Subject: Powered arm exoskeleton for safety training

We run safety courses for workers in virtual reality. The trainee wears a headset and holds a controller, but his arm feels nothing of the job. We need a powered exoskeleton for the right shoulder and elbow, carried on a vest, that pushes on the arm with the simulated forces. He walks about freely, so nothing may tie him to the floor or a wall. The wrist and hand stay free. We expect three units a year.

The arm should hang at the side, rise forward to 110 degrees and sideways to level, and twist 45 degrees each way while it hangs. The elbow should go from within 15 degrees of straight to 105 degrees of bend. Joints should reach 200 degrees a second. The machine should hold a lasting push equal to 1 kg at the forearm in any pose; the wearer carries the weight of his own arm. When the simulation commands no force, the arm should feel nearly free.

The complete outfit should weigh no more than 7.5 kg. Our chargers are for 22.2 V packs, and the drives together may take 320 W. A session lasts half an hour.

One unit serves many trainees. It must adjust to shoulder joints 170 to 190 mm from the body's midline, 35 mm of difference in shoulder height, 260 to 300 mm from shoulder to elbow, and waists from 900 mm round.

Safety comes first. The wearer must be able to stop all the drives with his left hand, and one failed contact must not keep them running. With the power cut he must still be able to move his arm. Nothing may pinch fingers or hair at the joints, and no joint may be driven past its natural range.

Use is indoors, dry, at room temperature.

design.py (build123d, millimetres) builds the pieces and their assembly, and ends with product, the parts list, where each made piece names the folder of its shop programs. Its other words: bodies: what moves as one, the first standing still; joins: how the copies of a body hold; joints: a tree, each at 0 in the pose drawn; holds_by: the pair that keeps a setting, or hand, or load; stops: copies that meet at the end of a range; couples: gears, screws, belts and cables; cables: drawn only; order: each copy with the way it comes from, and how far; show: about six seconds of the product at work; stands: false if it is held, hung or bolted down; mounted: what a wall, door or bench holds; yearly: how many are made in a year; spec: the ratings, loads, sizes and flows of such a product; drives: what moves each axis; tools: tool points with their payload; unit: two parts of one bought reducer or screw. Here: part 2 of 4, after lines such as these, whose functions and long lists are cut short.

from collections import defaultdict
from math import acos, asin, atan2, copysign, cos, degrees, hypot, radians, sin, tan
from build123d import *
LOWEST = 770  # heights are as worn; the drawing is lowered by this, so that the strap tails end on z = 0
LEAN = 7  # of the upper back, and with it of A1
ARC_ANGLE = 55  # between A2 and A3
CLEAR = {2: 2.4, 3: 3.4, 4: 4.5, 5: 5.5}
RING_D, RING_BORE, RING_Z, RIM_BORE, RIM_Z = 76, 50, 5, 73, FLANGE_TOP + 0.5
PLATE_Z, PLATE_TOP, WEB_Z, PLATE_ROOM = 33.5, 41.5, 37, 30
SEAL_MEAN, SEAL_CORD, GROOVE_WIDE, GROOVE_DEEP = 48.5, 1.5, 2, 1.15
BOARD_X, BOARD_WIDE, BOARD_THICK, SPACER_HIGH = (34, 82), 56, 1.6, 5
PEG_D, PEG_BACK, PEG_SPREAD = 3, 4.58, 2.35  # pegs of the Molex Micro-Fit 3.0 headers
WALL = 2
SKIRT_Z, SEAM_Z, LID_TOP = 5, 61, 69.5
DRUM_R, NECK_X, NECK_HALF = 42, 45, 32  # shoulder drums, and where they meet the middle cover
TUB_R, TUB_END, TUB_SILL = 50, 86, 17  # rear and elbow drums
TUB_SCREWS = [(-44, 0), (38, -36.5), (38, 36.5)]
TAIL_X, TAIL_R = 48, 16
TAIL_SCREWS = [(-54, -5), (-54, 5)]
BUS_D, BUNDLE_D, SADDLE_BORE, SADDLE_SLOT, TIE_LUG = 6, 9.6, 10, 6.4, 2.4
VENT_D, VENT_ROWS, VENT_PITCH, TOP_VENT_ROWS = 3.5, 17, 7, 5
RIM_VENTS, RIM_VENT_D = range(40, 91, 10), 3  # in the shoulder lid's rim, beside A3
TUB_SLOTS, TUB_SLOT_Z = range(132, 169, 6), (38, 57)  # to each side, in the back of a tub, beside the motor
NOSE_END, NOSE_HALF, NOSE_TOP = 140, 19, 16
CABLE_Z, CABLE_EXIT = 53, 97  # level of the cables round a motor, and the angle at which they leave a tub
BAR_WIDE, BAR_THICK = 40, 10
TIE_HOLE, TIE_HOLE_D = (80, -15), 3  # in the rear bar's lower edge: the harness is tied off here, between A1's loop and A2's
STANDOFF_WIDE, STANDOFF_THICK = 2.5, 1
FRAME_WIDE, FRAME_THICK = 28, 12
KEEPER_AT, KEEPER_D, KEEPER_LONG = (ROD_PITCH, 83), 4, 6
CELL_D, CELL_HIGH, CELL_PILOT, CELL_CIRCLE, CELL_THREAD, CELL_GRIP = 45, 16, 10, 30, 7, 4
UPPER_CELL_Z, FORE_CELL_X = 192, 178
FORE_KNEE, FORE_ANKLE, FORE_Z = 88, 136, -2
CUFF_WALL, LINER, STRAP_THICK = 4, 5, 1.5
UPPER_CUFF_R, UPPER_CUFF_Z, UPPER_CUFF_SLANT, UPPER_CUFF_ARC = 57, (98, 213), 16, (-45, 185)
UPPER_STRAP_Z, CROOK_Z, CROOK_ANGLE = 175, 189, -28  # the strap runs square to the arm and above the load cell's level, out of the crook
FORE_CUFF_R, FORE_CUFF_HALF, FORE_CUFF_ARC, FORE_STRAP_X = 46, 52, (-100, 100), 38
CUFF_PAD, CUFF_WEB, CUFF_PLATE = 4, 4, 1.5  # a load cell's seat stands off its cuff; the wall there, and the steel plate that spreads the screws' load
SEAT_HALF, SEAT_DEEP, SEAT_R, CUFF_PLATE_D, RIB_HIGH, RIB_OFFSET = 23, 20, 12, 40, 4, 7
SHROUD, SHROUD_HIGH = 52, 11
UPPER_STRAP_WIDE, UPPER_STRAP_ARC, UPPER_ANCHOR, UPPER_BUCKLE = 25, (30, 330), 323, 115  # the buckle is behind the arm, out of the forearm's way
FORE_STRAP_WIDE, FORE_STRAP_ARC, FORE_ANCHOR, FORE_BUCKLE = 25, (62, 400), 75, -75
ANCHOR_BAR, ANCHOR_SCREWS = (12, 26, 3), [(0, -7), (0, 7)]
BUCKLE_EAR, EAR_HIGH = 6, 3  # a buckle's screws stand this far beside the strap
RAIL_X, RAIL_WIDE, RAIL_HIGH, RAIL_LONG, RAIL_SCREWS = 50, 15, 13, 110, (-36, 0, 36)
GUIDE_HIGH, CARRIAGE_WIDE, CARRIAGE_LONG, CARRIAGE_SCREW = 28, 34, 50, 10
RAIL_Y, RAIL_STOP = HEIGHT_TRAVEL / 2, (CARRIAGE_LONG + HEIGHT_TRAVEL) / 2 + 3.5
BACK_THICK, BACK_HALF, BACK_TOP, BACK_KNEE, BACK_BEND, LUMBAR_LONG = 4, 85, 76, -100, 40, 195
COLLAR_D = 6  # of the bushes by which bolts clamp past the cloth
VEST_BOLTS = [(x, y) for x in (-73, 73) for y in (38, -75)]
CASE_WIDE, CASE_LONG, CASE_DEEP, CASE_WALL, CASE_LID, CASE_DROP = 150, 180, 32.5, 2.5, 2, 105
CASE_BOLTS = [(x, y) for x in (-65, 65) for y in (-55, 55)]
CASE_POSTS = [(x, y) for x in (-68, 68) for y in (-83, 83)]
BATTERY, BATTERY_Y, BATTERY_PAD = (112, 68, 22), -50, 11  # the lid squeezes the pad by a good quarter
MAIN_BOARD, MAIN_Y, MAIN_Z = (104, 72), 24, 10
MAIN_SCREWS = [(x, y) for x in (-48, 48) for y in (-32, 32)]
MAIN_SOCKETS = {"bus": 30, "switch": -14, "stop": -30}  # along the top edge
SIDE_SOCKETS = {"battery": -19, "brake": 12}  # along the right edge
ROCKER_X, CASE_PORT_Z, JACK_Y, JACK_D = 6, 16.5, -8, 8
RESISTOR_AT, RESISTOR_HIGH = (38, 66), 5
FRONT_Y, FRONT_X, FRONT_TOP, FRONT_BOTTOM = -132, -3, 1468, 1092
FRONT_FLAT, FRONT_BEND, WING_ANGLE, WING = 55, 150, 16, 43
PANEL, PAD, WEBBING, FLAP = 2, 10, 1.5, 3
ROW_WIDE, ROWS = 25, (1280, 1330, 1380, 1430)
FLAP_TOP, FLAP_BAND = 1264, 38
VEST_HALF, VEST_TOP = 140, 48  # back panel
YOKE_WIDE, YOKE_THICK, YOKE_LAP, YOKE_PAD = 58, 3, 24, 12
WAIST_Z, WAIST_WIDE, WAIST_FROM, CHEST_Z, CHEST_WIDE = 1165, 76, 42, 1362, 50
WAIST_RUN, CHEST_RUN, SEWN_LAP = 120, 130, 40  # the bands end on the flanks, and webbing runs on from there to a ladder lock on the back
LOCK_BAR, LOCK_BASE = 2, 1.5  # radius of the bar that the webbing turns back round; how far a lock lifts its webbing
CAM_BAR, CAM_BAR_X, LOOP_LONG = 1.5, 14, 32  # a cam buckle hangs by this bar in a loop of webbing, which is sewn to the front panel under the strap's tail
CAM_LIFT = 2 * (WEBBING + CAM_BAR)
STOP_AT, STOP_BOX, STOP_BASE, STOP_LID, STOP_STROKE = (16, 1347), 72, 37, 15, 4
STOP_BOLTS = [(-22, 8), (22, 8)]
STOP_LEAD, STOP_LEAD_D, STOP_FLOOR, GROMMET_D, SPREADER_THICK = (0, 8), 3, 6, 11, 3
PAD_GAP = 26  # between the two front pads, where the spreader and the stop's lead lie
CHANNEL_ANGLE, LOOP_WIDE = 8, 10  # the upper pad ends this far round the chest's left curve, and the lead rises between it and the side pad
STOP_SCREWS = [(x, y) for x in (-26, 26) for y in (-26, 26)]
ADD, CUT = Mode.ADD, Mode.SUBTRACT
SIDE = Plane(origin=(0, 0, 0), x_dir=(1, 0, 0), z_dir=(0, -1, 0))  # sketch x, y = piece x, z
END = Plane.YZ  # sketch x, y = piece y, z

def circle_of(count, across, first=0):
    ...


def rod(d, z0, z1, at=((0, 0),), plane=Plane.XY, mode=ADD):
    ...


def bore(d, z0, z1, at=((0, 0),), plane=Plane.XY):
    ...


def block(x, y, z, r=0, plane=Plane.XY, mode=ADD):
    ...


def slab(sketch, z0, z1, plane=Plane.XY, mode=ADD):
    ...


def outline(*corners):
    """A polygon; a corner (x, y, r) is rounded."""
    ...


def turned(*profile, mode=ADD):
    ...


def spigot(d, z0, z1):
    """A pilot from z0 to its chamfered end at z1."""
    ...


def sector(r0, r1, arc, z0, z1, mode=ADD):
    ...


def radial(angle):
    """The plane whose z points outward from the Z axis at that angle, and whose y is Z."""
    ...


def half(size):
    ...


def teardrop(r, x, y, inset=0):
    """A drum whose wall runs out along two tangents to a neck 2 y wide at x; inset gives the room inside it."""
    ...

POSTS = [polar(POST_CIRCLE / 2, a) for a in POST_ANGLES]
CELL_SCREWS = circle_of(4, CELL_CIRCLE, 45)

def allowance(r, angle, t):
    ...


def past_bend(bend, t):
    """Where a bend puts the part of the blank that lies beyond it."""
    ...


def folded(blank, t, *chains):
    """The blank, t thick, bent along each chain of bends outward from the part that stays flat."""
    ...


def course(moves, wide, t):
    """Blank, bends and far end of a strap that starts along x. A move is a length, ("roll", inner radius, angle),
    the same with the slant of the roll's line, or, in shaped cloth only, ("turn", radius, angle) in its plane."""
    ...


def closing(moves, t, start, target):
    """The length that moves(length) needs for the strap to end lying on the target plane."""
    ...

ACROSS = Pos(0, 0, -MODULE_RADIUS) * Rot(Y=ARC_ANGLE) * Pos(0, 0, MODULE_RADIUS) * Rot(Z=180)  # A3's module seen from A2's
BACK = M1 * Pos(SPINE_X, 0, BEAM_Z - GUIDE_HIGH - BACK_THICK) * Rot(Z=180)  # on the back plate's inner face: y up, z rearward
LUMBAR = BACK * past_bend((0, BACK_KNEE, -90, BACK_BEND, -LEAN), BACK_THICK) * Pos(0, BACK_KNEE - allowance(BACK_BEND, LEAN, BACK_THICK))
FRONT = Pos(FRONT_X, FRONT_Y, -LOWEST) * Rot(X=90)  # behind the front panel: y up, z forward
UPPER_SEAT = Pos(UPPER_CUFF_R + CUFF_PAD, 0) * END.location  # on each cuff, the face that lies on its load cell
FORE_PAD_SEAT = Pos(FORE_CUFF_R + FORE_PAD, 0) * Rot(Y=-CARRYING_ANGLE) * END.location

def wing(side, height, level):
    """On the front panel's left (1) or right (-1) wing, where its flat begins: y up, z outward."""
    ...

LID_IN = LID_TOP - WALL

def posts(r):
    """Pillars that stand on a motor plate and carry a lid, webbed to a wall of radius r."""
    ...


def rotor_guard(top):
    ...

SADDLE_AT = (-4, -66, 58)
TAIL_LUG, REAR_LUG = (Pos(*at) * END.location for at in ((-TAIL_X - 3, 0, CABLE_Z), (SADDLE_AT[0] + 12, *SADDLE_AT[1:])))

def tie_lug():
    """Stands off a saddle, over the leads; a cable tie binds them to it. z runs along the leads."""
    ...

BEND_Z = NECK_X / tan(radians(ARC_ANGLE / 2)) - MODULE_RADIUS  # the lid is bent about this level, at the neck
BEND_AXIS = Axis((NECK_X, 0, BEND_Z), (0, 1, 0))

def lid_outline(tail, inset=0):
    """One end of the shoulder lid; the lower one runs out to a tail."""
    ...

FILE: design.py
def vent_row(row):
    return [VENT_PITCH * (k - 3 + row % 2 / 2) for k in range(7 - row % 2)]


def lid_end(tail):
    with BuildPart() as p:
        slab(lid_outline(tail), SEAM_Z, LID_TOP)
        fillet([e for e in p.edges().group_by(Axis.Z)[-1] if e.center().X < NECK_X - 0.1], 2)
        slab(lid_outline(tail, WALL), SEAM_Z, LID_IN, mode=CUT)
        bore(CLEAR[3] + 0.2, LID_IN, LID_TOP, POSTS)
        if tail:
            bore(3.3, LID_IN, LID_TOP, TAIL_SCREWS)
            for angle in (side * a for a in RIM_VENTS for side in (1, -1)):
                bore(RIM_VENT_D, DRUM_R - WALL - 1, DRUM_R + 12, [(0, (SEAM_Z + LID_IN) / 2)], radial(angle))
        else:
            bore(VENT_D, LID_IN, LID_TOP, [(NECK_X - 2 - (VENT_PITCH - 1) * row, y) for row in range(TOP_VENT_ROWS) for y in vent_row(row)])
    return p.part


def make_tail_saddle():
    """Holds the cables under the lid's tail; it is open, so that the lid lifts off them."""
    with BuildPart() as p:
        rod(2 * (TAIL_R - WALL - 0.2), CABLE_Z - 7, LID_IN, [(-TAIL_X, 0)])
        block((-TAIL_X - TAIL_R, -TAIL_X - 3), (-9, 9), (CABLE_Z - 7, LID_IN), mode=Mode.INTERSECT)
        bore(SADDLE_BORE, TAIL_X, TAIL_X + TAIL_R + 1, [(0, CABLE_Z)], radial(180))
        block(half(SADDLE_SLOT), (CABLE_Z - 8, CABLE_Z), (TAIL_X, TAIL_X + TAIL_R), plane=radial(180), mode=CUT)
        add(TAIL_LUG * tie_lug())
        bore(2.3, LID_IN - 8.5, LID_IN, TAIL_SCREWS)
    return p.part


def make_shoulder_lid():
    w, inner = NECK_HALF, NECK_HALF - WALL
    with BuildPart() as p:
        channel = outline((-w, SEAM_Z), (-w, LID_TOP, 2), (w, LID_TOP, 2), (w, SEAM_Z), (inner, SEAM_Z), (inner, LID_IN), (-inner, LID_IN), (-inner, SEAM_Z))
        revolve(END.offset(NECK_X) * channel, BEND_AXIS, ARC_ANGLE)
        step = ARC_ANGLE / (VENT_ROWS + 1)
        with Locations(*[Pos(NECK_X, 0, BEND_Z) * Rot(Y=step * row) * Pos(0, y, LID_TOP - BEND_Z) for row in range(1, VENT_ROWS + 1) for y in vent_row(row)]):
            Cylinder(VENT_D / 2, 4 * WALL, mode=CUT)
        add([lid_end(False), ACROSS * lid_end(True)])
    return p.part


def make_drive_tub():
    with BuildPart() as p:
        slab(teardrop(TUB_R, TUB_END, NECK_HALF), SKIRT_Z, SEAM_Z - 0.2)
        fillet([e for e in p.edges().group_by(Axis.Z)[0] if e.center().X < TUB_END - 1], 3)
        slab(teardrop(TUB_R, TUB_END, NECK_HALF, WALL), SKIRT_Z + WALL, SEAM_Z, mode=CUT)
        block((TUB_END - WALL, TUB_END), (1 - NECK_HALF, NECK_HALF - 1), (SKIRT_Z + 1, TUB_SILL))
        bore(RING_D + 2, SKIRT_Z, SKIRT_Z + WALL)
        rod(9.5, SKIRT_Z + 1.5, SEAM_Z - 1, TUB_SCREWS)
        rod(6.5, SEAM_Z - 1, LID_IN, TUB_SCREWS)
        bore(2.3, LID_IN - 10, LID_IN, TUB_SCREWS)
        block(half(SADDLE_SLOT), (CABLE_Z - SADDLE_SLOT / 2, LID_TOP), (TUB_R - 5, TUB_R + 1), 2, radial(CABLE_EXIT), CUT)
        for angle in (side * a for a in TUB_SLOTS for side in (1, -1)):
            block(half(RIM_VENT_D), TUB_SLOT_Z, (TUB_R - WALL - 0.5, TUB_R + 1), 1, radial(angle), CUT)
    return p.part


REAR_VENTS = [*circle_of(6, 2 * VENT_PITCH), *circle_of(12, 4 * VENT_PITCH), *[(VENT_PITCH * i, VENT_PITCH * k) for i in range(7, 12) for k in range(-3, 4)]]  # over the rotor and the board


def tub_lid():
    with BuildPart() as p:
        slab(teardrop(TUB_R, TUB_END, NECK_HALF), SEAM_Z, LID_TOP)
        fillet([e for e in p.edges().group_by(Axis.Z)[-1] if e.center().X < TUB_END - 1], 3)
        slab(teardrop(TUB_R, TUB_END, NECK_HALF, WALL), SEAM_Z, LID_IN, mode=CUT)
        posts(0)
        rotor_guard(LID_IN)
        bore(3.3, LID_IN, LID_TOP, TUB_SCREWS)
    return p.part


def make_rear_lid():
    x, y, z = SADDLE_AT
    with BuildPart() as p:
        add(tub_lid())
        bore(VENT_D, LID_IN, LID_TOP, REAR_VENTS)
        block((TUB_END, TUB_END + 12), (-NECK_HALF, NECK_HALF), (SEAM_Z, LID_TOP))  # hood over the sockets
        block((TUB_END + 0.3, TUB_END + 12), (-NECK_HALF, NECK_HALF), (PLATE_Z + 1, SEAM_Z))
        block((TUB_END, TUB_END + 12 - WALL), (WALL - NECK_HALF, NECK_HALF - WALL), (PLATE_Z, LID_IN), mode=CUT)
        block((-24, 7), (PLATE_Z, CABLE_Z + 5), (TUB_END, TUB_END + 13), 3, END, CUT)
        block((x - 7, x + 7), (y, 1.5 - TUB_R), (LID_TOP - 7, LID_TOP - 2))  # saddle that leads the harness over the drum
        block((x - 12, x + 12), (y - 10, y + 10), (z - 10, LID_TOP), 2)
        bore(SADDLE_BORE, x - 12, x + 12, [(y, z)], END)
        block((x - 12, x + 12), [y + v for v in half(SADDLE_SLOT)], (z - 10, z), mode=CUT)
        add(REAR_LUG * tie_lug())
    return p.part


def nose_section(f, inset, past=0):
    """The elbow lid's nose at the fraction f of its length: it narrows and falls toward the forearm."""
    w = NECK_HALF - 0.4 + (NOSE_HALF - NECK_HALF) * f - inset
    top = LID_TOP - 0.4 + (NOSE_TOP - LID_TOP) * f ** 1.8 - inset * (1 + f)
    low = SKIRT_Z + (FORE_Z - SKIRT_Z) * f - inset
    r = 3.5 + 6 * sin(radians(130 * f)) - inset / 2
    return END.offset(TUB_END - 1 + (NOSE_END - TUB_END + 1) * f + past) * outline((-w, low), (w, low), (w, top, r), (-w, top, r)).face()


def make_elbow_lid():
    with BuildPart() as p:
        loft([nose_section(k / 6, 0) for k in range(7)])
        loft([nose_section(k / 6, WALL, 0.2 * (k / 3 - 1)) for k in range(7)], mode=CUT)
        block((0, TUB_END + 0.3), (-TUB_R, TUB_R), (0, SEAM_Z + 0.3), mode=CUT)
        add(tub_lid())
    return p.part


# ---- Cuffs: z along the limb, x toward the load cell
def cuff_seat(r, seat):
    """The pad for a load cell, with a recess inside for the plate under its screws."""
    plane = Plane(seat)
    block(half(2 * SEAT_HALF), half(2 * SEAT_HALF), (-SEAT_DEEP, 0), SEAT_R, plane)
    bore(2 * (r - CUFF_WALL), -r, r)
    bore(CELL_PILOT + 0.2, -2, 0, plane=plane)
    bore(CLEAR[4] + 0.2, -CUFF_WEB, 0, CELL_SCREWS, plane)
    bore(CUFF_PLATE_D + 0.6, -r / 2, -CUFF_WEB, plane=plane)


def buckle_screws(wide):
    return [(0, y) for y in half(wide + 2 * BUCKLE_EAR)]


def about(angle, reach, r):
    """The arc that reaches so far to each side of an angle."""
    return [angle + side * degrees(reach / r) for side in (-1, 1)]


def strap_seats(r, z, wide, anchor, buckle):
    """A lug for a strap's buckle, and holes for the inserts of its buckle and its clamp."""
    sector(r - CUFF_WALL, r, about(buckle, 7, r), *[z + v for v in half(wide + 2 * BUCKLE_EAR + 10)])
    for angle, screws in ((anchor, ANCHOR_SCREWS), (buckle, buckle_screws(wide))):
        bore(4, r - CUFF_WALL - 1, r + 1, [(x, z + y) for x, y in screws], radial(angle))


UPPER_SPAN = [z - UPPER_CELL_Z for z in UPPER_CUFF_Z]
UPPER_STRAP_AT = UPPER_STRAP_Z - UPPER_CELL_Z
CUTAWAY = ((UPPER_CUFF_ARC[0] - 5, CROOK_ANGLE), (CROOK_Z - UPPER_CELL_Z, SHROUD))  # arc, span along the limb


def make_upper_cuff():
    r = UPPER_CUFF_R
    with BuildPart() as p:
        sector(r - CUFF_WALL, r, UPPER_CUFF_ARC, *UPPER_SPAN)
        sector(r - CUFF_WALL - 1, r + 1, CUTAWAY[0], *CUTAWAY[1], CUT)
        fillet([e for e in p.edges() if abs(e.length - CUFF_WALL) < 0.01 and e.center().Z > UPPER_STRAP_AT], 4)
        with Locations(Pos(r, 0, UPPER_SPAN[0]) * Rot(Y=UPPER_CUFF_SLANT)):  # longer on the outside of the arm
            Box(8 * r, 4 * r, r, align=(Align.CENTER, Align.CENTER, Align.MAX), mode=CUT)
        block(half(SHROUD), half(SHROUD), (r + CUFF_PAD - SEAT_DEEP, r + CUFF_PAD + SHROUD_HIGH), SEAT_R, END)  # shroud round the load cell
        bore(CELL_D + 2, r + CUFF_PAD, 2 * r, plane=END)
        block((CELL_D / 2, SHROUD), (-3, 3), (r + CUFF_PAD + 3, 2 * r), plane=END, mode=CUT)
        cuff_seat(r, UPPER_SEAT)
        strap_seats(r, UPPER_STRAP_AT, UPPER_STRAP_WIDE, UPPER_ANCHOR, UPPER_BUCKLE)
    return p.part


def make_forearm_cuff():
    r = FORE_CUFF_R
    with BuildPart() as p:
        sector(r - CUFF_WALL, r, FORE_CUFF_ARC, -FORE_CUFF_HALF, FORE_CUFF_HALF)
        fillet([e for e in p.edges() if abs(e.length - CUFF_WALL) < 0.01], 10)
        rod(2 * (r + RIB_HIGH - RIB_OFFSET), *half(2 * SEAT_HALF + 3), [(RIB_OFFSET, 0)])  # doubles the wall at the root of the wings
        cuff_seat(r, FORE_PAD_SEAT)
        bore(CELL_D + 2, 0, RIB_HIGH, plane=Plane(FORE_PAD_SEAT))
        for z in (-FORE_STRAP_X, FORE_STRAP_X):
            strap_seats(r, z, FORE_STRAP_WIDE, FORE_ANCHOR, FORE_BUCKLE)
    return p.part


def key_holes(cuff_r):
    """Through a liner, over the screws of the load cell."""
    return [(7, degrees(asin(-y / (cuff_r - CUFF_WALL - LINER / 2))), -x) for x, y in CELL_SCREWS]


# Rolled from a flat strip: inner radius, thickness, arc, span along the limb, holes (diameter, angle, place along the limb), notches (arc, span)
ARM_R = UPPER_CUFF_R - CUFF_WALL - LINER
ROLLED = {
    "Upper liner": (ARM_R, LINER, (UPPER_CUFF_ARC[0] + 3, UPPER_CUFF_ARC[1] - 3), (-60, 20), key_holes(UPPER_CUFF_R), [CUTAWAY]),
    "Forearm liner": (FORE_CUFF_R - CUFF_WALL - LINER, LINER, (FORE_CUFF_ARC[0] + 10, FORE_CUFF_ARC[1] - 10), half(2 * FORE_CUFF_HALF - 4), key_holes(FORE_CUFF_R), []),
    "Forearm strap": (FORE_CUFF_R, STRAP_THICK, FORE_STRAP_ARC, half(FORE_STRAP_WIDE), [(CLEAR[3], FORE_ANCHOR, y) for _, y in ANCHOR_SCREWS], []),
}


def rolled(name):
    r, t, arc, span, holes, notches = ROLLED[name]
    with BuildPart() as p:
        sector(r, r + t, arc, *span)
        for d, angle, z in holes:
            bore(d, r - 1, r + t + 1, [(0, z)], radial(angle))
        for cut_arc, cut_span in notches:
            sector(r - 1, r + t + 1, cut_arc, *cut_span, CUT)
    return p.part


def upper_strap_moves():
    """From its tail round the shell, over the shell's edge, taut across the arm, and over the other edge to its clamp."""
    r, edge = UPPER_CUFF_R, CUFF_WALL / 2
    leaves, lands, reach = UPPER_CUFF_ARC[1], UPPER_CUFF_ARC[0] + 360, hypot(r - edge, edge)
    slope = acos((ARM_R - edge) / reach)
    turn = degrees(slope + atan2(edge, r - edge))
    down = [edge, ("roll", edge, turn), reach * sin(slope)]
    return [1, ("roll", r, leaves - UPPER_STRAP_ARC[0]), *down, ("roll", ARM_R, lands - leaves - 2 * turn), *down[::-1], ("roll", r, UPPER_STRAP_ARC[1] - lands), 1]


UPPER_STRAP_START = Plane(radial(UPPER_STRAP_ARC[0]).location * Pos(-1, 0, UPPER_CUFF_R + STRAP_THICK) * Rot(X=180))


def make_upper_liner():
    return rolled("Upper liner")


def make_forearm_liner():
    return rolled("Forearm liner")


def make_upper_strap():
    band = folded(*strap(upper_strap_moves(), UPPER_STRAP_WIDE, STRAP_THICK))
    with BuildPart() as p:
        add(UPPER_STRAP_START * band)
        bore(CLEAR[3], UPPER_CUFF_R - 1, UPPER_CUFF_R + STRAP_THICK + 1, ANCHOR_SCREWS, radial(UPPER_ANCHOR))
    return p.part


def make_forearm_strap():
    return rolled("Forearm strap")


def cam_bridge(r, wide, angle):
    """Screwed on a cuff astride a strap, which runs right through; its cam presses the strap on the shell."""
    with BuildPart() as p:
        sector(r, r + 7, about(angle, 13, r), *half(wide + 5))
        sector(r, r + EAR_HIGH, about(angle, 5, r), *half(wide + 2 * BUCKLE_EAR + 8))
        sector(r, r + STRAP_THICK - 0.2, about(angle, 14, r), *half(wide + 1), CUT)
        sector(r + 7, r + 9, about(angle, 9, r), *half(wide - 6))  # lever
        bore(CLEAR[3], r - 1, r + 8, buckle_screws(wide), radial(angle))
    return p.part


def make_strap_buckle():
    return cam_bridge(FORE_CUFF_R, FORE_STRAP_WIDE, FORE_BUCKLE)


def make_cuff_buckle():
    return cam_bridge(UPPER_CUFF_R, UPPER_STRAP_WIDE, UPPER_BUCKLE)


def make_lead_tie(d):
    """Drawn tight on leads, at a saddle or behind the hole by which they leave; z runs along them."""
    with BuildPart() as p:
        rod(d + 2, 0, 2.5)
        block((d / 2 + 0.4, d / 2 + 4.4), (-2, 2), (0, 4))
        block((d / 2 + 2.2, d / 2 + 3.4), (-2, 2), (0.7, 3.3), mode=CUT)  # window of its pawl
        bore(d, 0, 4)
    return p.part


LOOP_SEAT = Pos(TIE_HOLE[0], -32, -6) * Rot(X=150)  # the bundle tie under the rear bar, seen from the bar


def make_standoff_tie():
    """Through the rear bar's edge and the bundle tie, which hangs from the bar by it; in the bar's frame."""
    seat = lambda d: d / 2 * cos(asin(STANDOFF_WIDE / d))  # how far off a round hole's axis the band bears
    y, r = TIE_HOLE[1] - seat(TIE_HOLE_D), seat(BUNDLE_D)
    link = [tuple((LOOP_SEAT * Pos(0, -u, z)).position)[1:] for u, z in ((r, 0), (r, STANDOFF_WIDE), (BUNDLE_D / 2 + STANDOFF_THICK, STANDOFF_WIDE))]
    eye = outline((y, 0), (-BAR_WIDE / 2, 0), *link, (y, -BAR_THICK))
    band = offset(eye, STANDOFF_THICK)
    with BuildPart() as p:
        across = END.offset(TIE_HOLE[0])
        slab(band, *half(STANDOFF_WIDE), across)
        block((y - 1.5, y + 2.5), (0, 4), (-2, 2), plane=across)  # its head lies behind the bar
        slab(eye, *half(STANDOFF_WIDE), across, CUT)
    return p.part


def make_cable_tie(tail):
    """Round the forearm link and the lead that runs along it; z across the link."""
    y, z = FRAME_WIDE / 2, (FORE_Z, FORE_Z + BAR_THICK)
    with BuildPart() as p:
        block((-y - 1, y + 4), (z[0] - 1, z[1] + 1), (-2, 2), 1, END)
        block((-y, y + 3), z, (-2, 2), plane=END, mode=CUT)
        block((1, 8), (z[1] + 0.5, z[1] + 6), (-3, 3), 1, END)
        if tail:
            slab(outline((2, z[1] + 4), (-5.5, tail / 2, 200), (-10, tail), (-6, tail + 0.5), (-1.5, tail / 2 + 1, 200), (6, z[1] + 5)), -0.6, 0.6, END)
    return p.part


# ---- Back unit
def make_height_rail():
    w = RAIL_WIDE / 2
    with BuildPart() as p:
        slab(outline((-w, 0), (w, 0), (w, 4), (w - 2, 6), (w, 8), (w, RAIL_HIGH), (-w, RAIL_HIGH), (-w, 8), (2 - w, 6), (-w, 4)), *half(RAIL_LONG), SIDE)
        bore(4, 0, 9, [(0, y) for y in RAIL_SCREWS])
        bore(4, RAIL_HIGH - 8, RAIL_HIGH, [(0, -RAIL_STOP), (0, RAIL_STOP)])
    return p.part


def make_height_carriage():
    with BuildPart() as p:
        block(half(CARRIAGE_WIDE), half(CARRIAGE_LONG), (4.5, GUIDE_HIGH), 2)
        slab(outline((-7.1, 4.4), (7.1, 4.4), (5.55, 6), (7.55, 8), (7.55, RAIL_HIGH + 0.05), (-7.55, RAIL_HIGH + 0.05), (-7.55, 8), (-5.55, 6)), *half(RAIL_LONG), SIDE, CUT)
        bore(5, GUIDE_HIGH - 9, GUIDE_HIGH, [(-CARRIAGE_SCREW, 0), (CARRIAGE_SCREW, 0)])
        rod(6, CARRIAGE_WIDE / 2, CARRIAGE_WIDE / 2 + 4, [(0, 11)], END)  # knob of its lock
        rod(16, CARRIAGE_WIDE / 2 + 4, CARRIAGE_WIDE / 2 + 12, [(0, 11)], END)
    return p.part


CASE_END = Plane(origin=(0, CASE_LONG / 2, 0), x_dir=(-1, 0, 0), z_dir=(0, 1, 0))
CASE_SIDE = Plane(origin=(-CASE_WIDE / 2, JACK_Y, CASE_PORT_Z), x_dir=(0, -1, 0), z_dir=(-1, 0, 0))


def make_back_case():
    w, l, t = CASE_WIDE, CASE_LONG, CASE_WALL
    with BuildPart() as p:
        block(half(w), half(l), (0, CASE_DEEP), 8)
        block(half(w - 2 * t), half(l - 2 * t), (t, CASE_DEEP), 8 - t, mode=CUT)
        rod(10, t, CASE_DEEP, CASE_POSTS)
        bore(4, CASE_DEEP - 7, CASE_DEEP, CASE_POSTS)
        rod(11, t, 9, CASE_BOLTS)
        bore(5, 0, 9, CASE_BOLTS)
        rod(6.5, t, MAIN_Z, [(x, y + MAIN_Y) for x, y in MAIN_SCREWS])
        bore(2.3, 1.2, MAIN_Z, [(x, y + MAIN_Y) for x, y in MAIN_SCREWS])
        for grow, mode in ((4.6, ADD), (0.6, CUT)):  # cradle of the battery
            block(half(BATTERY[0] + grow), [BATTERY_Y + y for y in half(BATTERY[1] + grow)], (t, 12), mode=mode)
        bore(12, -t, 0, [(-MAIN_SOCKETS[k], CASE_PORT_Z) for k in ("bus", "stop")], CASE_END)
        block([x - ROCKER_X for x in half(19.2)], [CASE_PORT_Z + z for z in half(12.9)], (-t, 0), plane=CASE_END, mode=CUT)
        bore(JACK_D + 0.3, -t, 0, plane=CASE_SIDE)
    return p.part


def make_main_board():
    with BuildPart() as p:
        block(half(MAIN_BOARD[0]), half(MAIN_BOARD[1]), (0, BOARD_THICK), 2)
        bore(3.2, 0, BOARD_THICK, MAIN_SCREWS)
        bore(PEG_D, 0, BOARD_THICK, [(MAIN_SOCKETS["bus"], MAIN_BOARD[1] / 2 - PEG_BACK), (MAIN_BOARD[0] / 2 - PEG_BACK, SIDE_SOCKETS["brake"])])
    return p.part


def make_battery():
    with BuildPart() as p:
        block(half(BATTERY[0]), half(BATTERY[1]), (0, BATTERY[2]))
        fillet(p.edges().filter_by(Axis.Y), 6)
    return p.part


def make_main_switch():
    with BuildPart() as p:
        block(half(19), half(12.7), (-11, 0))
        block(half(21), half(15), (0, 2))
        slab(outline((-8.3, 2), (8.3, 2), (8.3, 5.1), (-8.3, 3.1)), -5, 5, SIDE)
        for x in (-3.5, 3.5):
            block((x - 0.4, x + 0.4), half(4.8), (-17.1, -11))
    return p.part

def make_charge_jack():
    with BuildPart() as p:
        turned((0, -12), (3, -12), (3, -8), (JACK_D / 2, -8), (JACK_D / 2, 0), (5.5, 0), (5.5, 2), (0, 2))
        sector(1, 2.8, (0, 360), -7, 2, CUT)  # takes a 5.5 x 2.1 barrel plug
    return p.part


def make_brake_resistor():
    """TO-247, with its plate on z = 0 and its legs toward x."""
    with BuildPart() as p:
        block((-6, 15), half(16), (-RESISTOR_HIGH, 0))
        for y in half(10.2):
            block((15, 20), (y - 0.6, y + 0.6), (-3, -2.2))
        bore(3.6, -RESISTOR_HIGH, 0)
    return p.part


def make_gland():
    with BuildPart() as p:
        with BuildSketch():
            RegularPolygon(7.5, 6, major_radius=False)
        extrude(amount=3.5)
        turned((0, -8), (6, -8), (6, 5.5), (8.35, 5.5), (8.35, 16), (6, 22), (0, 22))
        bore(6.5, -8, 22)
    return p.part


# ---- Vest. Each cut piece gives its blank, its thickness and its chains of bends.
def blank(x, y, r=0, holes=(), less=()):
    with BuildSketch() as s:
        with Locations((sum(x) / 2, sum(y) / 2)):
            RectangleRounded(x[1] - x[0], y[1] - y[0], r) if r else Rectangle(x[1] - x[0], y[1] - y[0])
        for d, at in holes:
            with Locations(*at):
                Circle(d / 2, mode=CUT)
        for shape in less:
            add(shape, mode=CUT)
    return s.sketch


def disc(across, holes):
    with BuildSketch() as s:
        Circle(across / 2)
        for d, at in holes:
            with Locations(*at):
                Circle(d / 2, mode=CUT)
    return s.sketch


def front_layer(level, t, y, r=0, holes=(), less=()):
    """A layer that follows the curve of the chest, level outside the panel's inner face."""
    reach = FRONT_FLAT + allowance(FRONT_BEND + level, WING_ANGLE, t) + WING
    return blank((-reach, reach), y, r, holes, less), t, *[[(side * FRONT_FLAT, 0, 90 - 90 * side, FRONT_BEND + level, -WING_ANGLE)] for side in (1, -1)]


def upper_pad():
    flat, t, [left], right = front_layer(-PAD, PAD, UPPER_PAD_Y, 14, less=[NECK_SCOOP])
    end = FRONT_FLAT + allowance(FRONT_BEND - PAD, CHANNEL_ANGLE, PAD) + 2
    return flat - blank((end, 2 * VEST_HALF), (FRONT_BOTTOM, FRONT_TOP + 1)), t, [(*left[:4], -CHANNEL_ANGLE)], right


def back_layer(level, t, wide, top, long, r, holes=(), low_holes=(), less=()):
    """A layer that follows the back plate; low_holes are measured from the foot of its bend."""
    foot = BACK_KNEE - allowance(BACK_BEND + level, LEAN, t)
    holes = [*holes, *[(d, [(x, foot + y) for x, y in at]) for d, at in low_holes]]
    return blank(half(wide), (foot - long, top), r, holes, less), t, [(0, BACK_KNEE, -90, BACK_BEND + level, -LEAN)]


def strap(moves, wide, t, behind=None):
    """behind: the moves of a second end, which starts along -x."""
    flat, bends, _ = course(moves, wide, t)
    chains = [bends]
    if behind:
        other, bends, _ = course(behind, wide, t)
        flat, chains = flat + Rot(Z=180) * other, [[(-x, -y, heading + 180, r, angle) for x, y, heading, r, angle in bends], *chains]
    return flat, t, *filter(None, chains)


def on_stop(at):
    return [(STOP_AT[0] - FRONT_X + x, STOP_AT[1] + y) for x, y in at]


RAIL_HOLES = [(x, RAIL_Y + y) for x in (-RAIL_X, RAIL_X) for y in RAIL_SCREWS]
CASE_HOLES = [(x, y - CASE_DROP) for x, y in CASE_BOLTS]
WAIST_LEVEL, CHEST_LEVEL = PANEL + FLAP, PANEL + WEBBING
YOKE_X, YOKE_BEND, YOKE_CROWN, YOKE_SWAY = 25, 28, 90, {1: 20, -1: 13}  # each strap comes down close beside the back plate


def yoke_moves(side, inset=0, lap=(YOKE_LAP, 45)):
    """Over the shoulder, from the front panel's wing to the back panel; inset gives what lies under it."""
    rolls, sway = lambda r, angle: ("roll", r - inset, -angle), YOKE_SWAY[side]
    return lambda run: [lap[0], rolls(YOKE_BEND, 50), YOKE_PAD, rolls(YOKE_CROWN, 40), 2, ("turn", 50, -side * (WING_ANGLE + sway)), run, ("turn", 50, side * sway), 2,
                        rolls(YOKE_CROWN, 40), YOKE_PAD, rolls(YOKE_BEND, 50 - LEAN), lap[1]]


def yoke_start(side):
    return wing(side, FRONT_TOP - YOKE_LAP, PANEL) * Pos(side * YOKE_X, 0) * Rot(Z=90)


BUCKLE_GAP = 4  # a band is parted under its buckle
WAIST_TAB = [FRONT_FLAT - WAIST_FROM, ("roll", FRONT_BEND + WAIST_LEVEL, -WING_ANGLE), 2]
WAIST_BAND = [WING - WAIST_TAB[-1] - BUCKLE_GAP, ("roll", 36, WING_ANGLE - 90), WAIST_RUN]


def waist_start(side):
    return FRONT * Pos(side * WAIST_FROM, WAIST_Z, WAIST_LEVEL) * Rot(Z=90 - 90 * side)


def band_start(side):
    return waist_start(side) * course(WAIST_TAB, WAIST_WIDE, PANEL)[2] * Pos(BUCKLE_GAP, 0)


CHEST_LAP, CHEST_TAB = 18, 34
CHEST_START = wing(1, CHEST_Z, CHEST_LEVEL) * Pos(-CHEST_LAP, 0)
CHEST_BAND = CHEST_START * Pos(CHEST_TAB + BUCKLE_GAP, 0)
YOKE_RUN = {side: closing(yoke_moves(side), YOKE_THICK, yoke_start(side), BACK) for side in (1, -1)}
CHEST_STRAP = [CHEST_LAP + WING - CHEST_TAB - BUCKLE_GAP, ("roll", 30, WING_ANGLE - 90), CHEST_RUN]
PAD_LAP = (0.5, 0.5)
ROUND_BAR = ("roll", LOCK_BAR, 180)
DROOP_R = 8  # a tail droops by half a turn about a line at 45 degrees
TAIL_DROP = WAIST_Z - LOWEST - allowance(DROOP_R, 180, WEBBING) * sin(radians(45))


def adjuster(band, moves, t, panel, lean, inward, outward, side, drop):
    """Webbing that is sewn on a band's end, runs to a ladder lock on the back panel, turns back through it and hangs: its start, the lock's place, and its moves."""
    start = band * course(moves, 10, t)[2] * Pos(-SEWN_LAP, 0, t)
    to_lock = lambda run: [run, ("roll", 20, -90, lean), inward]
    taut = to_lock(closing(to_lock, WEBBING, start, panel * Pos(0, 0, LOCK_BASE)))
    return start, start * course(taut, 10, WEBBING)[2], [*taut, ROUND_BAR, outward, ("roll", DROOP_R, -180, 45 * side - lean / 2), drop]


def ripple(rise):
    """A loose tail swings to its right by standing up in a small cone: by 17 degrees, if it rises at 50."""
    crest = 2 * degrees(asin(sin(radians(rise)) * cos(radians(45))))
    return [("roll", 3, rise, -45), 16, ("roll", 6, -crest), 16, ("roll", 3, rise, 45)]


# All webbing is cut straight from the roll, and changes its course only by rolling over.
# Each of the two at the waist takes in 135, for a girth of 820 and up; the third tightens the chest strap.
ADJUSTERS = {"Left strap tail": adjuster(band_start(1), WAIST_BAND, PANEL, LUMBAR, 0, 40, 140, 1, TAIL_DROP),
             "Right strap tail": adjuster(band_start(-1), WAIST_BAND, PANEL, LUMBAR, 0, 44, 96, -1, TAIL_DROP),
             "Short strap tail": adjuster(CHEST_BAND, CHEST_STRAP, WEBBING, BACK, LEAN, 34, 86, 1, 285)}
# The front panel hangs from the shoulder straps by the hanger's ladder lock on the left and the upper cam buckle on the right.
# The upper tension strap is sewn on the right shoulder strap; the lower one comes from the back panel, under the arm
HANGER_START, HANGER_RUN = wing(1, FRONT_TOP, PANEL + YOKE_THICK) * Pos(16, 0) * Rot(Z=-90), 66
UPPER_LEFT, UPPER_SLANT = 8, 23  # of the shoulder strap's middle; from upright
UPPER_START = wing(-1, FRONT_TOP - 2, PANEL + YOKE_THICK) * Pos(-YOKE_X - UPPER_LEFT, 0) * Rot(Z=UPPER_SLANT - 90)
UPPER_RAMP = (WEBBING + CAM_LIFT - YOKE_THICK - (20 + WEBBING) * (1 - cos(radians(30)))) / sin(radians(30))
UPPER_LEAD = [14, ("roll", 10, 30), UPPER_RAMP, ("roll", 10, -30), 21]
UPPER_LAP = [2 / cos(radians(UPPER_SLANT)), ("roll", YOKE_BEND + YOKE_THICK, -50, -UPPER_SLANT), 7]
LOWER_SLANT, FLANK_SLOPE = 7, 30  # from upright at its buckle, which swings in its loop toward the pull; below level under the arm
LOWER_START = wing(-1, 1366, PANEL + WEBBING + CAM_LIFT) * Pos(-37, 0) * Rot(Z=LOWER_SLANT - 90)


def under_arm(run):
    return [40, ("roll", WEBBING, -180, (FLANK_SLOPE - LOWER_SLANT - 90) / 2), 18, ("roll", 16, 90 - WING_ANGLE, FLANK_SLOPE), run, ("roll", 30, 90, FLANK_SLOPE), SEWN_LAP + 10]


UNDER_RUN = closing(under_arm, WEBBING, LOWER_START * Rot(Z=180), LUMBAR * Pos(0, 0, WEBBING))
# Loops of tape, under which the stop's lead slides: three on the left shoulder strap, one on the back panel
HUMP = [("roll", 2, 60), 1.6, ("roll", 2, -60)]
LEAD_LOOP = [14, *HUMP, 10, *HUMP[::-1], 14]
LOOP_SPAN = course(LEAD_LOOP, LOOP_WIDE, WEBBING)[2].position.X


def on_yoke(moves, back=0):
    """On top of the left shoulder strap, so far back from the end of its first moves."""
    return yoke_start(1) * course(yoke_moves(1)(YOKE_RUN[1])[:moves], 10, YOKE_THICK)[2] * Pos(-back, 0, YOKE_THICK)


YOKE_LOOPS = [on_yoke(3, YOKE_PAD / 2), on_yoke(7, YOKE_RUN[1] / 2), on_yoke(13, 30)]
BACK_LOOP = BACK * Pos(-112, -7) * Rot(Z=-90)
NECK_SCOOP = Pos(0, FRONT_TOP + 110) * blank((-120, 120), (-120, 120), 119)
LEAD_AT = on_stop([STOP_LEAD])[0]
UPPER_PAD_Y = (LEAD_AT[1] + PAD_GAP / 2, FRONT_TOP)
BACK_LONG, TAB_LAP = LUMBAR_LONG + 15, 20

# Blank, thickness and bends of each piece that is cut from sheet
CUTS = {
    "Front panel": lambda: front_layer(0, PANEL, (FRONT_BOTTOM, FRONT_TOP), 14, [(CLEAR[4], on_stop(STOP_BOLTS)), (GROMMET_D + 4, [LEAD_AT])], [NECK_SCOOP]),
    "Front pad": lambda: front_layer(-PAD, PAD, (FRONT_BOTTOM + TAB_LAP, LEAD_AT[1] - PAD_GAP / 2), 8),
    "Upper front pad": upper_pad,
    "Side front pad": lambda: (blank((0, WING), UPPER_PAD_Y, 14), PAD),
    "Webbing row": lambda: front_layer(PANEL, WEBBING, half(ROW_WIDE)),
    "Front flap": lambda: front_layer(PANEL, FLAP, (FRONT_BOTTOM, FLAP_TOP), 14),
    "Flap band": lambda: front_layer(PANEL + FLAP, PANEL, (FLAP_TOP - FLAP_BAND, FLAP_TOP), 8),
    "Belt tab": lambda: (outline((-52, FRONT_BOTTOM + TAB_LAP), (-80, FRONT_BOTTOM - 1, 3), (28, FRONT_BOTTOM - 42, 4), (36, FRONT_BOTTOM + TAB_LAP)), FLAP),
    "Back panel": lambda: back_layer(-PANEL, PANEL, 2 * VEST_HALF, VEST_TOP, BACK_LONG, 14, [(COLLAR_D + 0.4, VEST_BOLTS), (10, RAIL_HOLES)], [(COLLAR_D + 0.4, CASE_HOLES)]),
    "Back pad": lambda: back_layer(-PANEL - PAD, PAD, 2 * VEST_HALF, VEST_TOP, BACK_LONG, 14, [(16, VEST_BOLTS)], [(16, CASE_HOLES)]),
    "Back plate": lambda: back_layer(0, BACK_THICK, 2 * BACK_HALF, BACK_TOP, LUMBAR_LONG, 12, [(CLEAR[4], VEST_BOLTS + RAIL_HOLES)], [(CLEAR[4], CASE_HOLES)],
                                     [blank((-34, 34), (-82, BACK_TOP - 18), 12), blank((-52, 52), (BACK_KNEE - 175, BACK_KNEE - 30), 14)]),
    "Stop spreader": lambda: (blank(half(62), (STOP_LEAD[1] - 11, STOP_LEAD[1] + 11), 4, [(CLEAR[4], STOP_BOLTS), (GROMMET_D, [STOP_LEAD])]), SPREADER_THICK),
    "Case lid": lambda: (blank(half(CASE_WIDE), half(CASE_LONG), 8, [(CLEAR[3] + 0.2, [*CASE_POSTS, RESISTOR_AT])], [Pos(9 * k, MAIN_Y) * SlotOverall(40, 3, rotation=90) for k in range(-5, 6)]), CASE_LID),
    "Battery pad": lambda: (blank(half(90), half(50), 5), BATTERY_PAD),
    "Left shoulder strap": lambda: strap(yoke_moves(1)(YOKE_RUN[1]), YOKE_WIDE, YOKE_THICK),
    "Right shoulder strap": lambda: strap(yoke_moves(-1)(YOKE_RUN[-1]), YOKE_WIDE, YOKE_THICK),
    "Left shoulder pad": lambda: strap(yoke_moves(1, YOKE_PAD, PAD_LAP)(YOKE_RUN[1]), YOKE_WIDE + 8, YOKE_PAD),
    "Right shoulder pad": lambda: strap(yoke_moves(-1, YOKE_PAD, PAD_LAP)(YOKE_RUN[-1]), YOKE_WIDE + 8, YOKE_PAD),
    "Waist tab": lambda: strap(WAIST_TAB, WAIST_WIDE, PANEL),
    "Chest tab": lambda: strap([CHEST_TAB], CHEST_WIDE, WEBBING),
    "Waist band": lambda: strap(WAIST_BAND, WAIST_WIDE, PANEL),
    "Chest strap": lambda: strap(CHEST_STRAP, CHEST_WIDE, WEBBING),
    "Chest hanger": lambda: strap([HANGER_RUN, ROUND_BAR, 56], ROW_WIDE, WEBBING),
    "Upper tension strap": lambda: strap([*UPPER_LEAD, 88, *ripple(50), 46], ROW_WIDE, WEBBING, UPPER_LAP),
    "Lower tension strap": lambda: strap([20, ("roll", 30, 4), 112, ("roll", 60, -4), 150], ROW_WIDE, WEBBING, under_arm(UNDER_RUN)),
    **{name: lambda moves=moves: strap(moves, ROW_WIDE, WEBBING) for name, (_, _, moves) in ADJUSTERS.items()},
    "Buckle loop": lambda: strap([LOOP_LONG, ("roll", CAM_BAR, 210), 4.6, ("roll", CAM_BAR, -30), LOOP_LONG - 7], ROW_WIDE, WEBBING),
    "Lead loop": lambda: strap(LEAD_LOOP, LOOP_WIDE, WEBBING),
    "Pull tab": lambda: strap([62], 5, WEBBING),
    "Strap clamp": lambda: (blank(half(ANCHOR_BAR[0]), half(ANCHOR_BAR[1]), 3, [(CLEAR[3], ANCHOR_SCREWS)]), ANCHOR_BAR[2]),
    "Cuff plate": lambda: (disc(CUFF_PLATE_D, [(CLEAR[4], CELL_SCREWS)]), CUFF_PLATE),
}


def make_front_panel():
    return folded(*CUTS["Front panel"]())


def make_front_pad():
    return folded(*CUTS["Front pad"]())


def make_webbing_row():
    return folded(*CUTS["Webbing row"]())


def make_front_flap():
    return folded(*CUTS["Front flap"]())


def make_flap_band():
    return folded(*CUTS["Flap band"]())


def make_belt_tab():
    return folded(*CUTS["Belt tab"]())


def make_back_panel():
    return folded(*CUTS["Back panel"]())


def make_back_pad():
    return folded(*CUTS["Back pad"]())


def make_back_plate():
    return folded(*CUTS["Back plate"]())


def make_stop_spreader():
    return folded(*CUTS["Stop spreader"]())


def make_case_lid():
    return folded(*CUTS["Case lid"]())


def make_battery_pad():
    return folded(*CUTS["Battery pad"]())


def make_left_shoulder_strap():
    return folded(*CUTS["Left shoulder strap"]())


def make_right_shoulder_strap():
    return folded(*CUTS["Right shoulder strap"]())


def make_left_shoulder_pad():
    return folded(*CUTS["Left shoulder pad"]())


def make_right_shoulder_pad():
    return folded(*CUTS["Right shoulder pad"]())


def make_waist_tab():
    return folded(*CUTS["Waist tab"]())


def make_chest_tab():
    return folded(*CUTS["Chest tab"]())


def make_waist_band():
    return folded(*CUTS["Waist band"]())


def make_chest_strap():
    return folded(*CUTS["Chest strap"]())


def make_chest_hanger():
    return folded(*CUTS["Chest hanger"]())


def make_upper_tension_strap():
    return folded(*CUTS["Upper tension strap"]())


def make_lower_tension_strap():
    return folded(*CUTS["Lower tension strap"]())


def make_left_strap_tail():
    return folded(*CUTS["Left strap tail"]())


def make_right_strap_tail():
    return folded(*CUTS["Right strap tail"]())


def make_short_strap_tail():
    return folded(*CUTS["Short strap tail"]())


def make_upper_front_pad():
    return folded(*CUTS["Upper front pad"]())


def make_side_front_pad():
    return folded(*CUTS["Side front pad"]())


def make_lead_loop():
    return folded(*CUTS["Lead loop"]())


def make_buckle_loop():
    return folded(*CUTS["Buckle loop"]())


def make_pull_tab():
    return folded(*CUTS["Pull tab"]())


def make_strap_clamp():
    return folded(*CUTS["Strap clamp"]())


def make_cuff_plate():
    return folded(*CUTS["Cuff plate"]())


def buckle_body(long, wide):
    """A flat side-release buckle: socket, two prongs and the bar of its plug."""
    with BuildSketch() as s:
        add(blank((0, long), half(wide), 5))
        for y in (-1, 1):
            add(blank((long * 0.42, long - 9), sorted((y * wide * 0.12, y * wide * 0.26)), 2), mode=CUT)
    return s.sketch


BUCKLE_HIGH = 8
WAIST_BUCKLE_SCREWS, CHEST_BUCKLE_SCREWS = [(8, -20), (8, 20)], [(22, -16), (22, 16)]
WAIST_BUCKLE_BEND = (FRONT_FLAT - WAIST_FROM, 0, 0, FRONT_BEND + WAIST_LEVEL + PANEL, -WING_ANGLE)
WAIST_BUCKLE_LONG = WAIST_BUCKLE_BEND[0] + allowance(*WAIST_BUCKLE_BEND[3:], BUCKLE_HIGH) + 34
WAIST_BUCKLE_END = past_bend(WAIST_BUCKLE_BEND, BUCKLE_HIGH) * Pos(WAIST_BUCKLE_LONG, 0)
WAIST_END_SCREWS = [(-4, -24), (-4, 24)]


def make_waist_buckle():
    with BuildPart() as p:
        add(folded(blank((0, WAIST_BUCKLE_LONG), half(58), 5), BUCKLE_HIGH, [WAIST_BUCKLE_BEND]))
        for y in ((-29, -21), (-12, 12), (21, 29)):  # windows beside the prongs
            block((-58, -8), y, (3, 2 * BUCKLE_HIGH), plane=Plane(WAIST_BUCKLE_END), mode=CUT)
        bore(3, BUCKLE_HIGH - 6, BUCKLE_HIGH, WAIST_BUCKLE_SCREWS)
        bore(3, BUCKLE_HIGH - 6, BUCKLE_HIGH, WAIST_END_SCREWS, Plane(WAIST_BUCKLE_END))
    return p.part


def make_chest_buckle():
    with BuildPart() as p:
        slab(buckle_body(60, CHEST_WIDE - 2), 0, BUCKLE_HIGH)
        chamfer(p.faces().sort_by(Axis.Z)[-1].outer_wire().edges(), 1.5)
        for x in ((4, 8), (53, 56)):  # slots for the webbing
            block(x, half(CHEST_WIDE - 10), (0, BUCKLE_HIGH), mode=CUT)
        block((27, 50), half(CHEST_WIDE), (1.5, BUCKLE_HIGH - 2.5), mode=CUT)  # the socket is open at its sides
        for y in (-1, 1):
            block((26, 47), sorted((y * 17, y * 21)), (1.5, BUCKLE_HIGH - 2.5))
        bore(3, BUCKLE_HIGH - 6, BUCKLE_HIGH, CHEST_BUCKLE_SCREWS)
    return p.part


def make_cam_buckle():
    """For 25 mm webbing, which runs through it along x on z = 0."""
    with BuildPart() as p:
        block((-18, 18), half(ROW_WIDE + 5), (-CAM_LIFT, 7), 2)
        block((-18, 18), half(ROW_WIDE + 1), (-CAM_LIFT, 7), mode=CUT)
        block((-4, 8), half(ROW_WIDE + 1), (-CAM_LIFT, 0))
        rod(2 * CAM_BAR, *half(ROW_WIDE + 1), [(CAM_BAR_X, -CAM_LIFT / 2)], SIDE)
        slab(outline((-13, 5), (-13, 7), (6, 7, 2), (8, WEBBING - 0.2), (1, WEBBING - 0.2), (-1, 4.5)), *half(ROW_WIDE + 1), SIDE)
    return p.part


def make_ladder_lock():
    """For 25 mm webbing, which comes in along x on z = 0, turns back round the middle bar, and is pinched under the top one. The far bar is sewn to the vest."""
    top = 2 * (WEBBING + LOCK_BAR)
    with BuildPart() as p:
        block((-16, 14), half(ROW_WIDE + 6), (-LOCK_BASE, top + 1.5), 3)
        block((-16, 14), half(ROW_WIDE + 1), (-LOCK_BASE, top + 1.5), mode=CUT)
        for x, z in (((-16, -11), (-LOCK_BASE, 0)), ((-13, -7), (top - 0.2, top + 1.5)), ((7, 14), (-LOCK_BASE, 2))):
            block(x, half(ROW_WIDE + 1), z)
        rod(2 * LOCK_BAR, *half(ROW_WIDE + 1), [(0, top / 2)], SIDE)
    return p.part


# ---- Emergency stop
STOP_FACE = STOP_BASE + STOP_LID


def make_stop_base():
    with BuildPart() as p:
        block(half(STOP_BOX - 2), half(STOP_BOX - 2), (0, STOP_BASE), 7)
        block((-30, 30), (STOP_LEAD[1] - 11, STOP_LEAD[1] + 11), (-WEBBING, 0), 3)
        block(half(STOP_BOX - 7), half(STOP_BOX - 7), (STOP_FLOOR, STOP_BASE), 5, mode=CUT)
        rod(10, STOP_FLOOR, STOP_BASE, STOP_SCREWS)
        bore(3, STOP_BASE - 10, STOP_BASE, STOP_SCREWS)
        bore(CLEAR[4], -WEBBING, STOP_FLOOR, STOP_BOLTS)
        bore(STOP_LEAD_D + 0.3, -WEBBING, STOP_FLOOR, [STOP_LEAD])  # a tie on the lead bears round this hole, and keeps a pull off the terminals
        rod(12, -STOP_BOX / 2 + 1, -STOP_BOX / 2 - 4, [(-4, 27)], SIDE)  # blanked cable entry
    return p.part


def make_stop_lid():
    with BuildPart() as p:
        block(half(STOP_BOX), half(STOP_BOX), (STOP_BASE, STOP_FACE), 8)
        fillet(p.edges().group_by(Axis.Z)[-1], 2.5)
        block(half(STOP_BOX - 7), half(STOP_BOX - 7), (STOP_BASE, STOP_FACE - 3), 5, mode=CUT)
        rod(10, STOP_BASE, STOP_FACE - 3, STOP_SCREWS)
        bore(CLEAR[3], STOP_BASE, STOP_FACE, STOP_SCREWS)
        bore(7, STOP_FACE - 3, STOP_FACE, STOP_SCREWS)
        bore(22.3, STOP_BASE, STOP_FACE)  # IEC 60947-5-1 panel hole
    return p.part


def make_stop_switch():
    with BuildPart() as p:
        block(half(36), half(36), (STOP_FACE, STOP_FACE + 6), 2)
        rod(22, STOP_FACE - 14, STOP_FACE + 12)
        block(half(16), half(14), (STOP_FACE - 30, STOP_FACE - 14), 1)  # two normally closed contacts
        turned((0, STOP_FACE - 2), (8, STOP_FACE - 2), (8, STOP_FACE + 6), (6, STOP_FACE + 6), (6, STOP_FACE + 12), (0, STOP_FACE + 12), mode=CUT)
    return p.part


def make_stop_nut():
    with BuildPart() as p:
        rod(28, STOP_FACE - 9, STOP_FACE - 3)
        bore(22, STOP_FACE - 9, STOP_FACE - 3)
        bore(3, STOP_FACE - 9, STOP_FACE - 3, circle_of(8, 29))
    return p.part


def make_grommet(hole, lead, thick):
    with BuildPart() as p:
        inner, r, rim = lead / 2, hole / 2, hole / 2 + 1.5
        turned((inner, -1.5, 1.5), (rim, -1.5, 1), (rim, 0), (r, 0), (r, thick), (r + 0.7, thick), (r - 0.5, thick + 1.8), (inner, thick + 1.8))
    return p.part


def make_stop_button():
    z = STOP_FACE + STOP_STROKE
    with BuildPart() as p:
        turned((0, z - 2), (7.95, z - 2), (7.95, z + 2), (5.95, z + 2), (5.95, z + 12), (18, z + 12), (20, z + 15), (20, z + 24, 3), (0, z + 25))
    return p.part


# ---- Standard parts
def make_screw(kind, d, long):
    head, high = {"ISO4762": {2: (3.8, 2), 3: (5.5, 3), 4: (7, 4), 5: (8.5, 5)}, "ISO7380": {3: (5.7, 1.65), 4: (7.6, 2.2)}, "TAPPING": {2.9: (5.5, 2.4)}}[kind][d]
    with BuildPart() as p:
        crown = [(head / 2, 0.9 * high), (head / 2 - 0.1 * high, high)] if kind == "ISO4762" else [(head / 2, 0.15 * high), (0.42 * head, 0.55 * high), (0.22 * head, high)]
        tip = [(0.3, -long), (d / 2, 0.8 * d - long)] if kind == "TAPPING" else [(0.38 * d, -long), (d / 2, 0.12 * d - long)]
        turned((0, -long), *tip, (d / 2, 0), (head / 2, 0), *crown, (0, high))
        with BuildSketch(Plane.XY.offset(high)):
            RegularPolygon(d * (0.4 if kind == "ISO4762" else 0.3), 6, major_radius=False)
        extrude(amount=-0.55 * high, mode=CUT)
    return p.part


def make_set_screw():
    with BuildPart() as p:
        spigot(3, 0, -4)
        with BuildSketch():
            RegularPolygon(0.75, 6, major_radius=False)
        extrude(amount=-1.5, mode=CUT)
    return p.part


def make_keeper_screw():
    with BuildPart() as p:
        rod(KEEPER_D, -KEEPER_LONG, 0)
        rod(8, 0, 3)
        rod(12, 3, 8)
        bore(1.2, 3, 8, circle_of(16, 12.4))
    return p.part


def make_dowel(d, long):
    with BuildPart() as p:
        spigot(d, long / 2, long)
        spigot(d, long / 2, 0)
    return p.part


def make_flanged_bush():
    with BuildPart() as p:
        rod(12, 0, 1)
        rod(COLLAR_D, -PANEL, 0)
        bore(4.3, -PANEL, 1)
    return p.part


def make_insert(d, long):
    with BuildPart() as p:
        rod(d + 1, -long, 0)
        bore(d, -long, 0)
    return p.part


def make_nut(d, flats, high):
    with BuildPart() as p:
        with BuildSketch():
            RegularPolygon(flats / 2, 6, major_radius=False)
            Circle(d / 2, mode=CUT)
        extrude(amount=high)
    return p.part


def make_o_ring():
    with BuildPart() as p:
        Torus(SEAL_MEAN / 2, SEAL_CORD / 2)
    return p.part


# ---- Where each copy goes, what it moves with, and in which order it is fitted
PLACES, BODIES, JOINS, GROUPS, STEPS = defaultdict(list), defaultdict(list), [], [], []
FLIP = Rot(X=180)


def spot(frame, *at):
    return [round(v, 3) for v in (frame * Pos(*at)).position]


def way(frame, *along):
    return [round(v, 5) for v in ((frame * Pos(*along)).position - frame.position).normalized()]


def copy(piece, body, place):
    PLACES[piece].append(place)
    BODIES[body].append(f"{piece}-{len(PLACES[piece])}")
    return BODIES[body][-1]


def step(names, frame, along=(0, 0, 1), travel=40):
    STEPS.append({"put": names, "from": way(frame, *along), "travel": travel})
    return names


def fit(piece, body, place, along=(0, 0, 1), travel=40):
    return step([copy(piece, body, place)], place, along, travel)[0]


def fit_all(piece, body, frame, at, z, flip=False, travel=25):
    """Screws, pins and washers at the points of a frame, from above it or, flipped, from below."""
    turn = FLIP if flip else Location()
    return step([copy(piece, body, frame * Pos(x, y, z) * turn) for x, y in at], frame * turn, travel=travel)


def join(how, names, other):
    JOINS.extend([name, other, how] for name in ([names] if isinstance(names, str) else names))


def aside(name, since):
    """The steps from since on are built on the bench, as a group."""
    GROUPS.append({"group": name, "steps": STEPS[since:]})
    del STEPS[since:]
    return ["@" + name]


def tie(piece, body, place):
    STEPS.append({"put": [copy(piece, body, place)], "in_place": "tied"})
    return STEPS[-1]["put"]


def sewn(piece, place, *onto, along=(0, 0, 1), how="sew"):
    name = fit(piece, "vest", place, along, 30)
    for other in onto:
        join(how, name, other)
    return name


def threaded(piece, place, anchor, lock):
    """Webbing that is sewn to one piece, and held at any length in a lock or buckle on another."""
    STEPS.append({"put": [copy(piece, "vest", place)], "in_place": "threaded"})
    join("sew", STEPS[-1]["put"], anchor)
    join("clamp", lock, STEPS[-1]["put"][0])


def cam_buckle(place, row):
    buckle = fit("Cam buckle", "vest", place, travel=30)
    STEPS.append({"put": [copy("Buckle loop", "vest", place * Pos(CAM_BAR_X + LOOP_LONG, 0, -CAM_LIFT) * Rot(Z=180))], "in_place": "threaded"})
    join("sew", STEPS[-1]["put"], row)
    join("tie", STEPS[-1]["put"], buckle)
    return buckle


DRIVES = {}
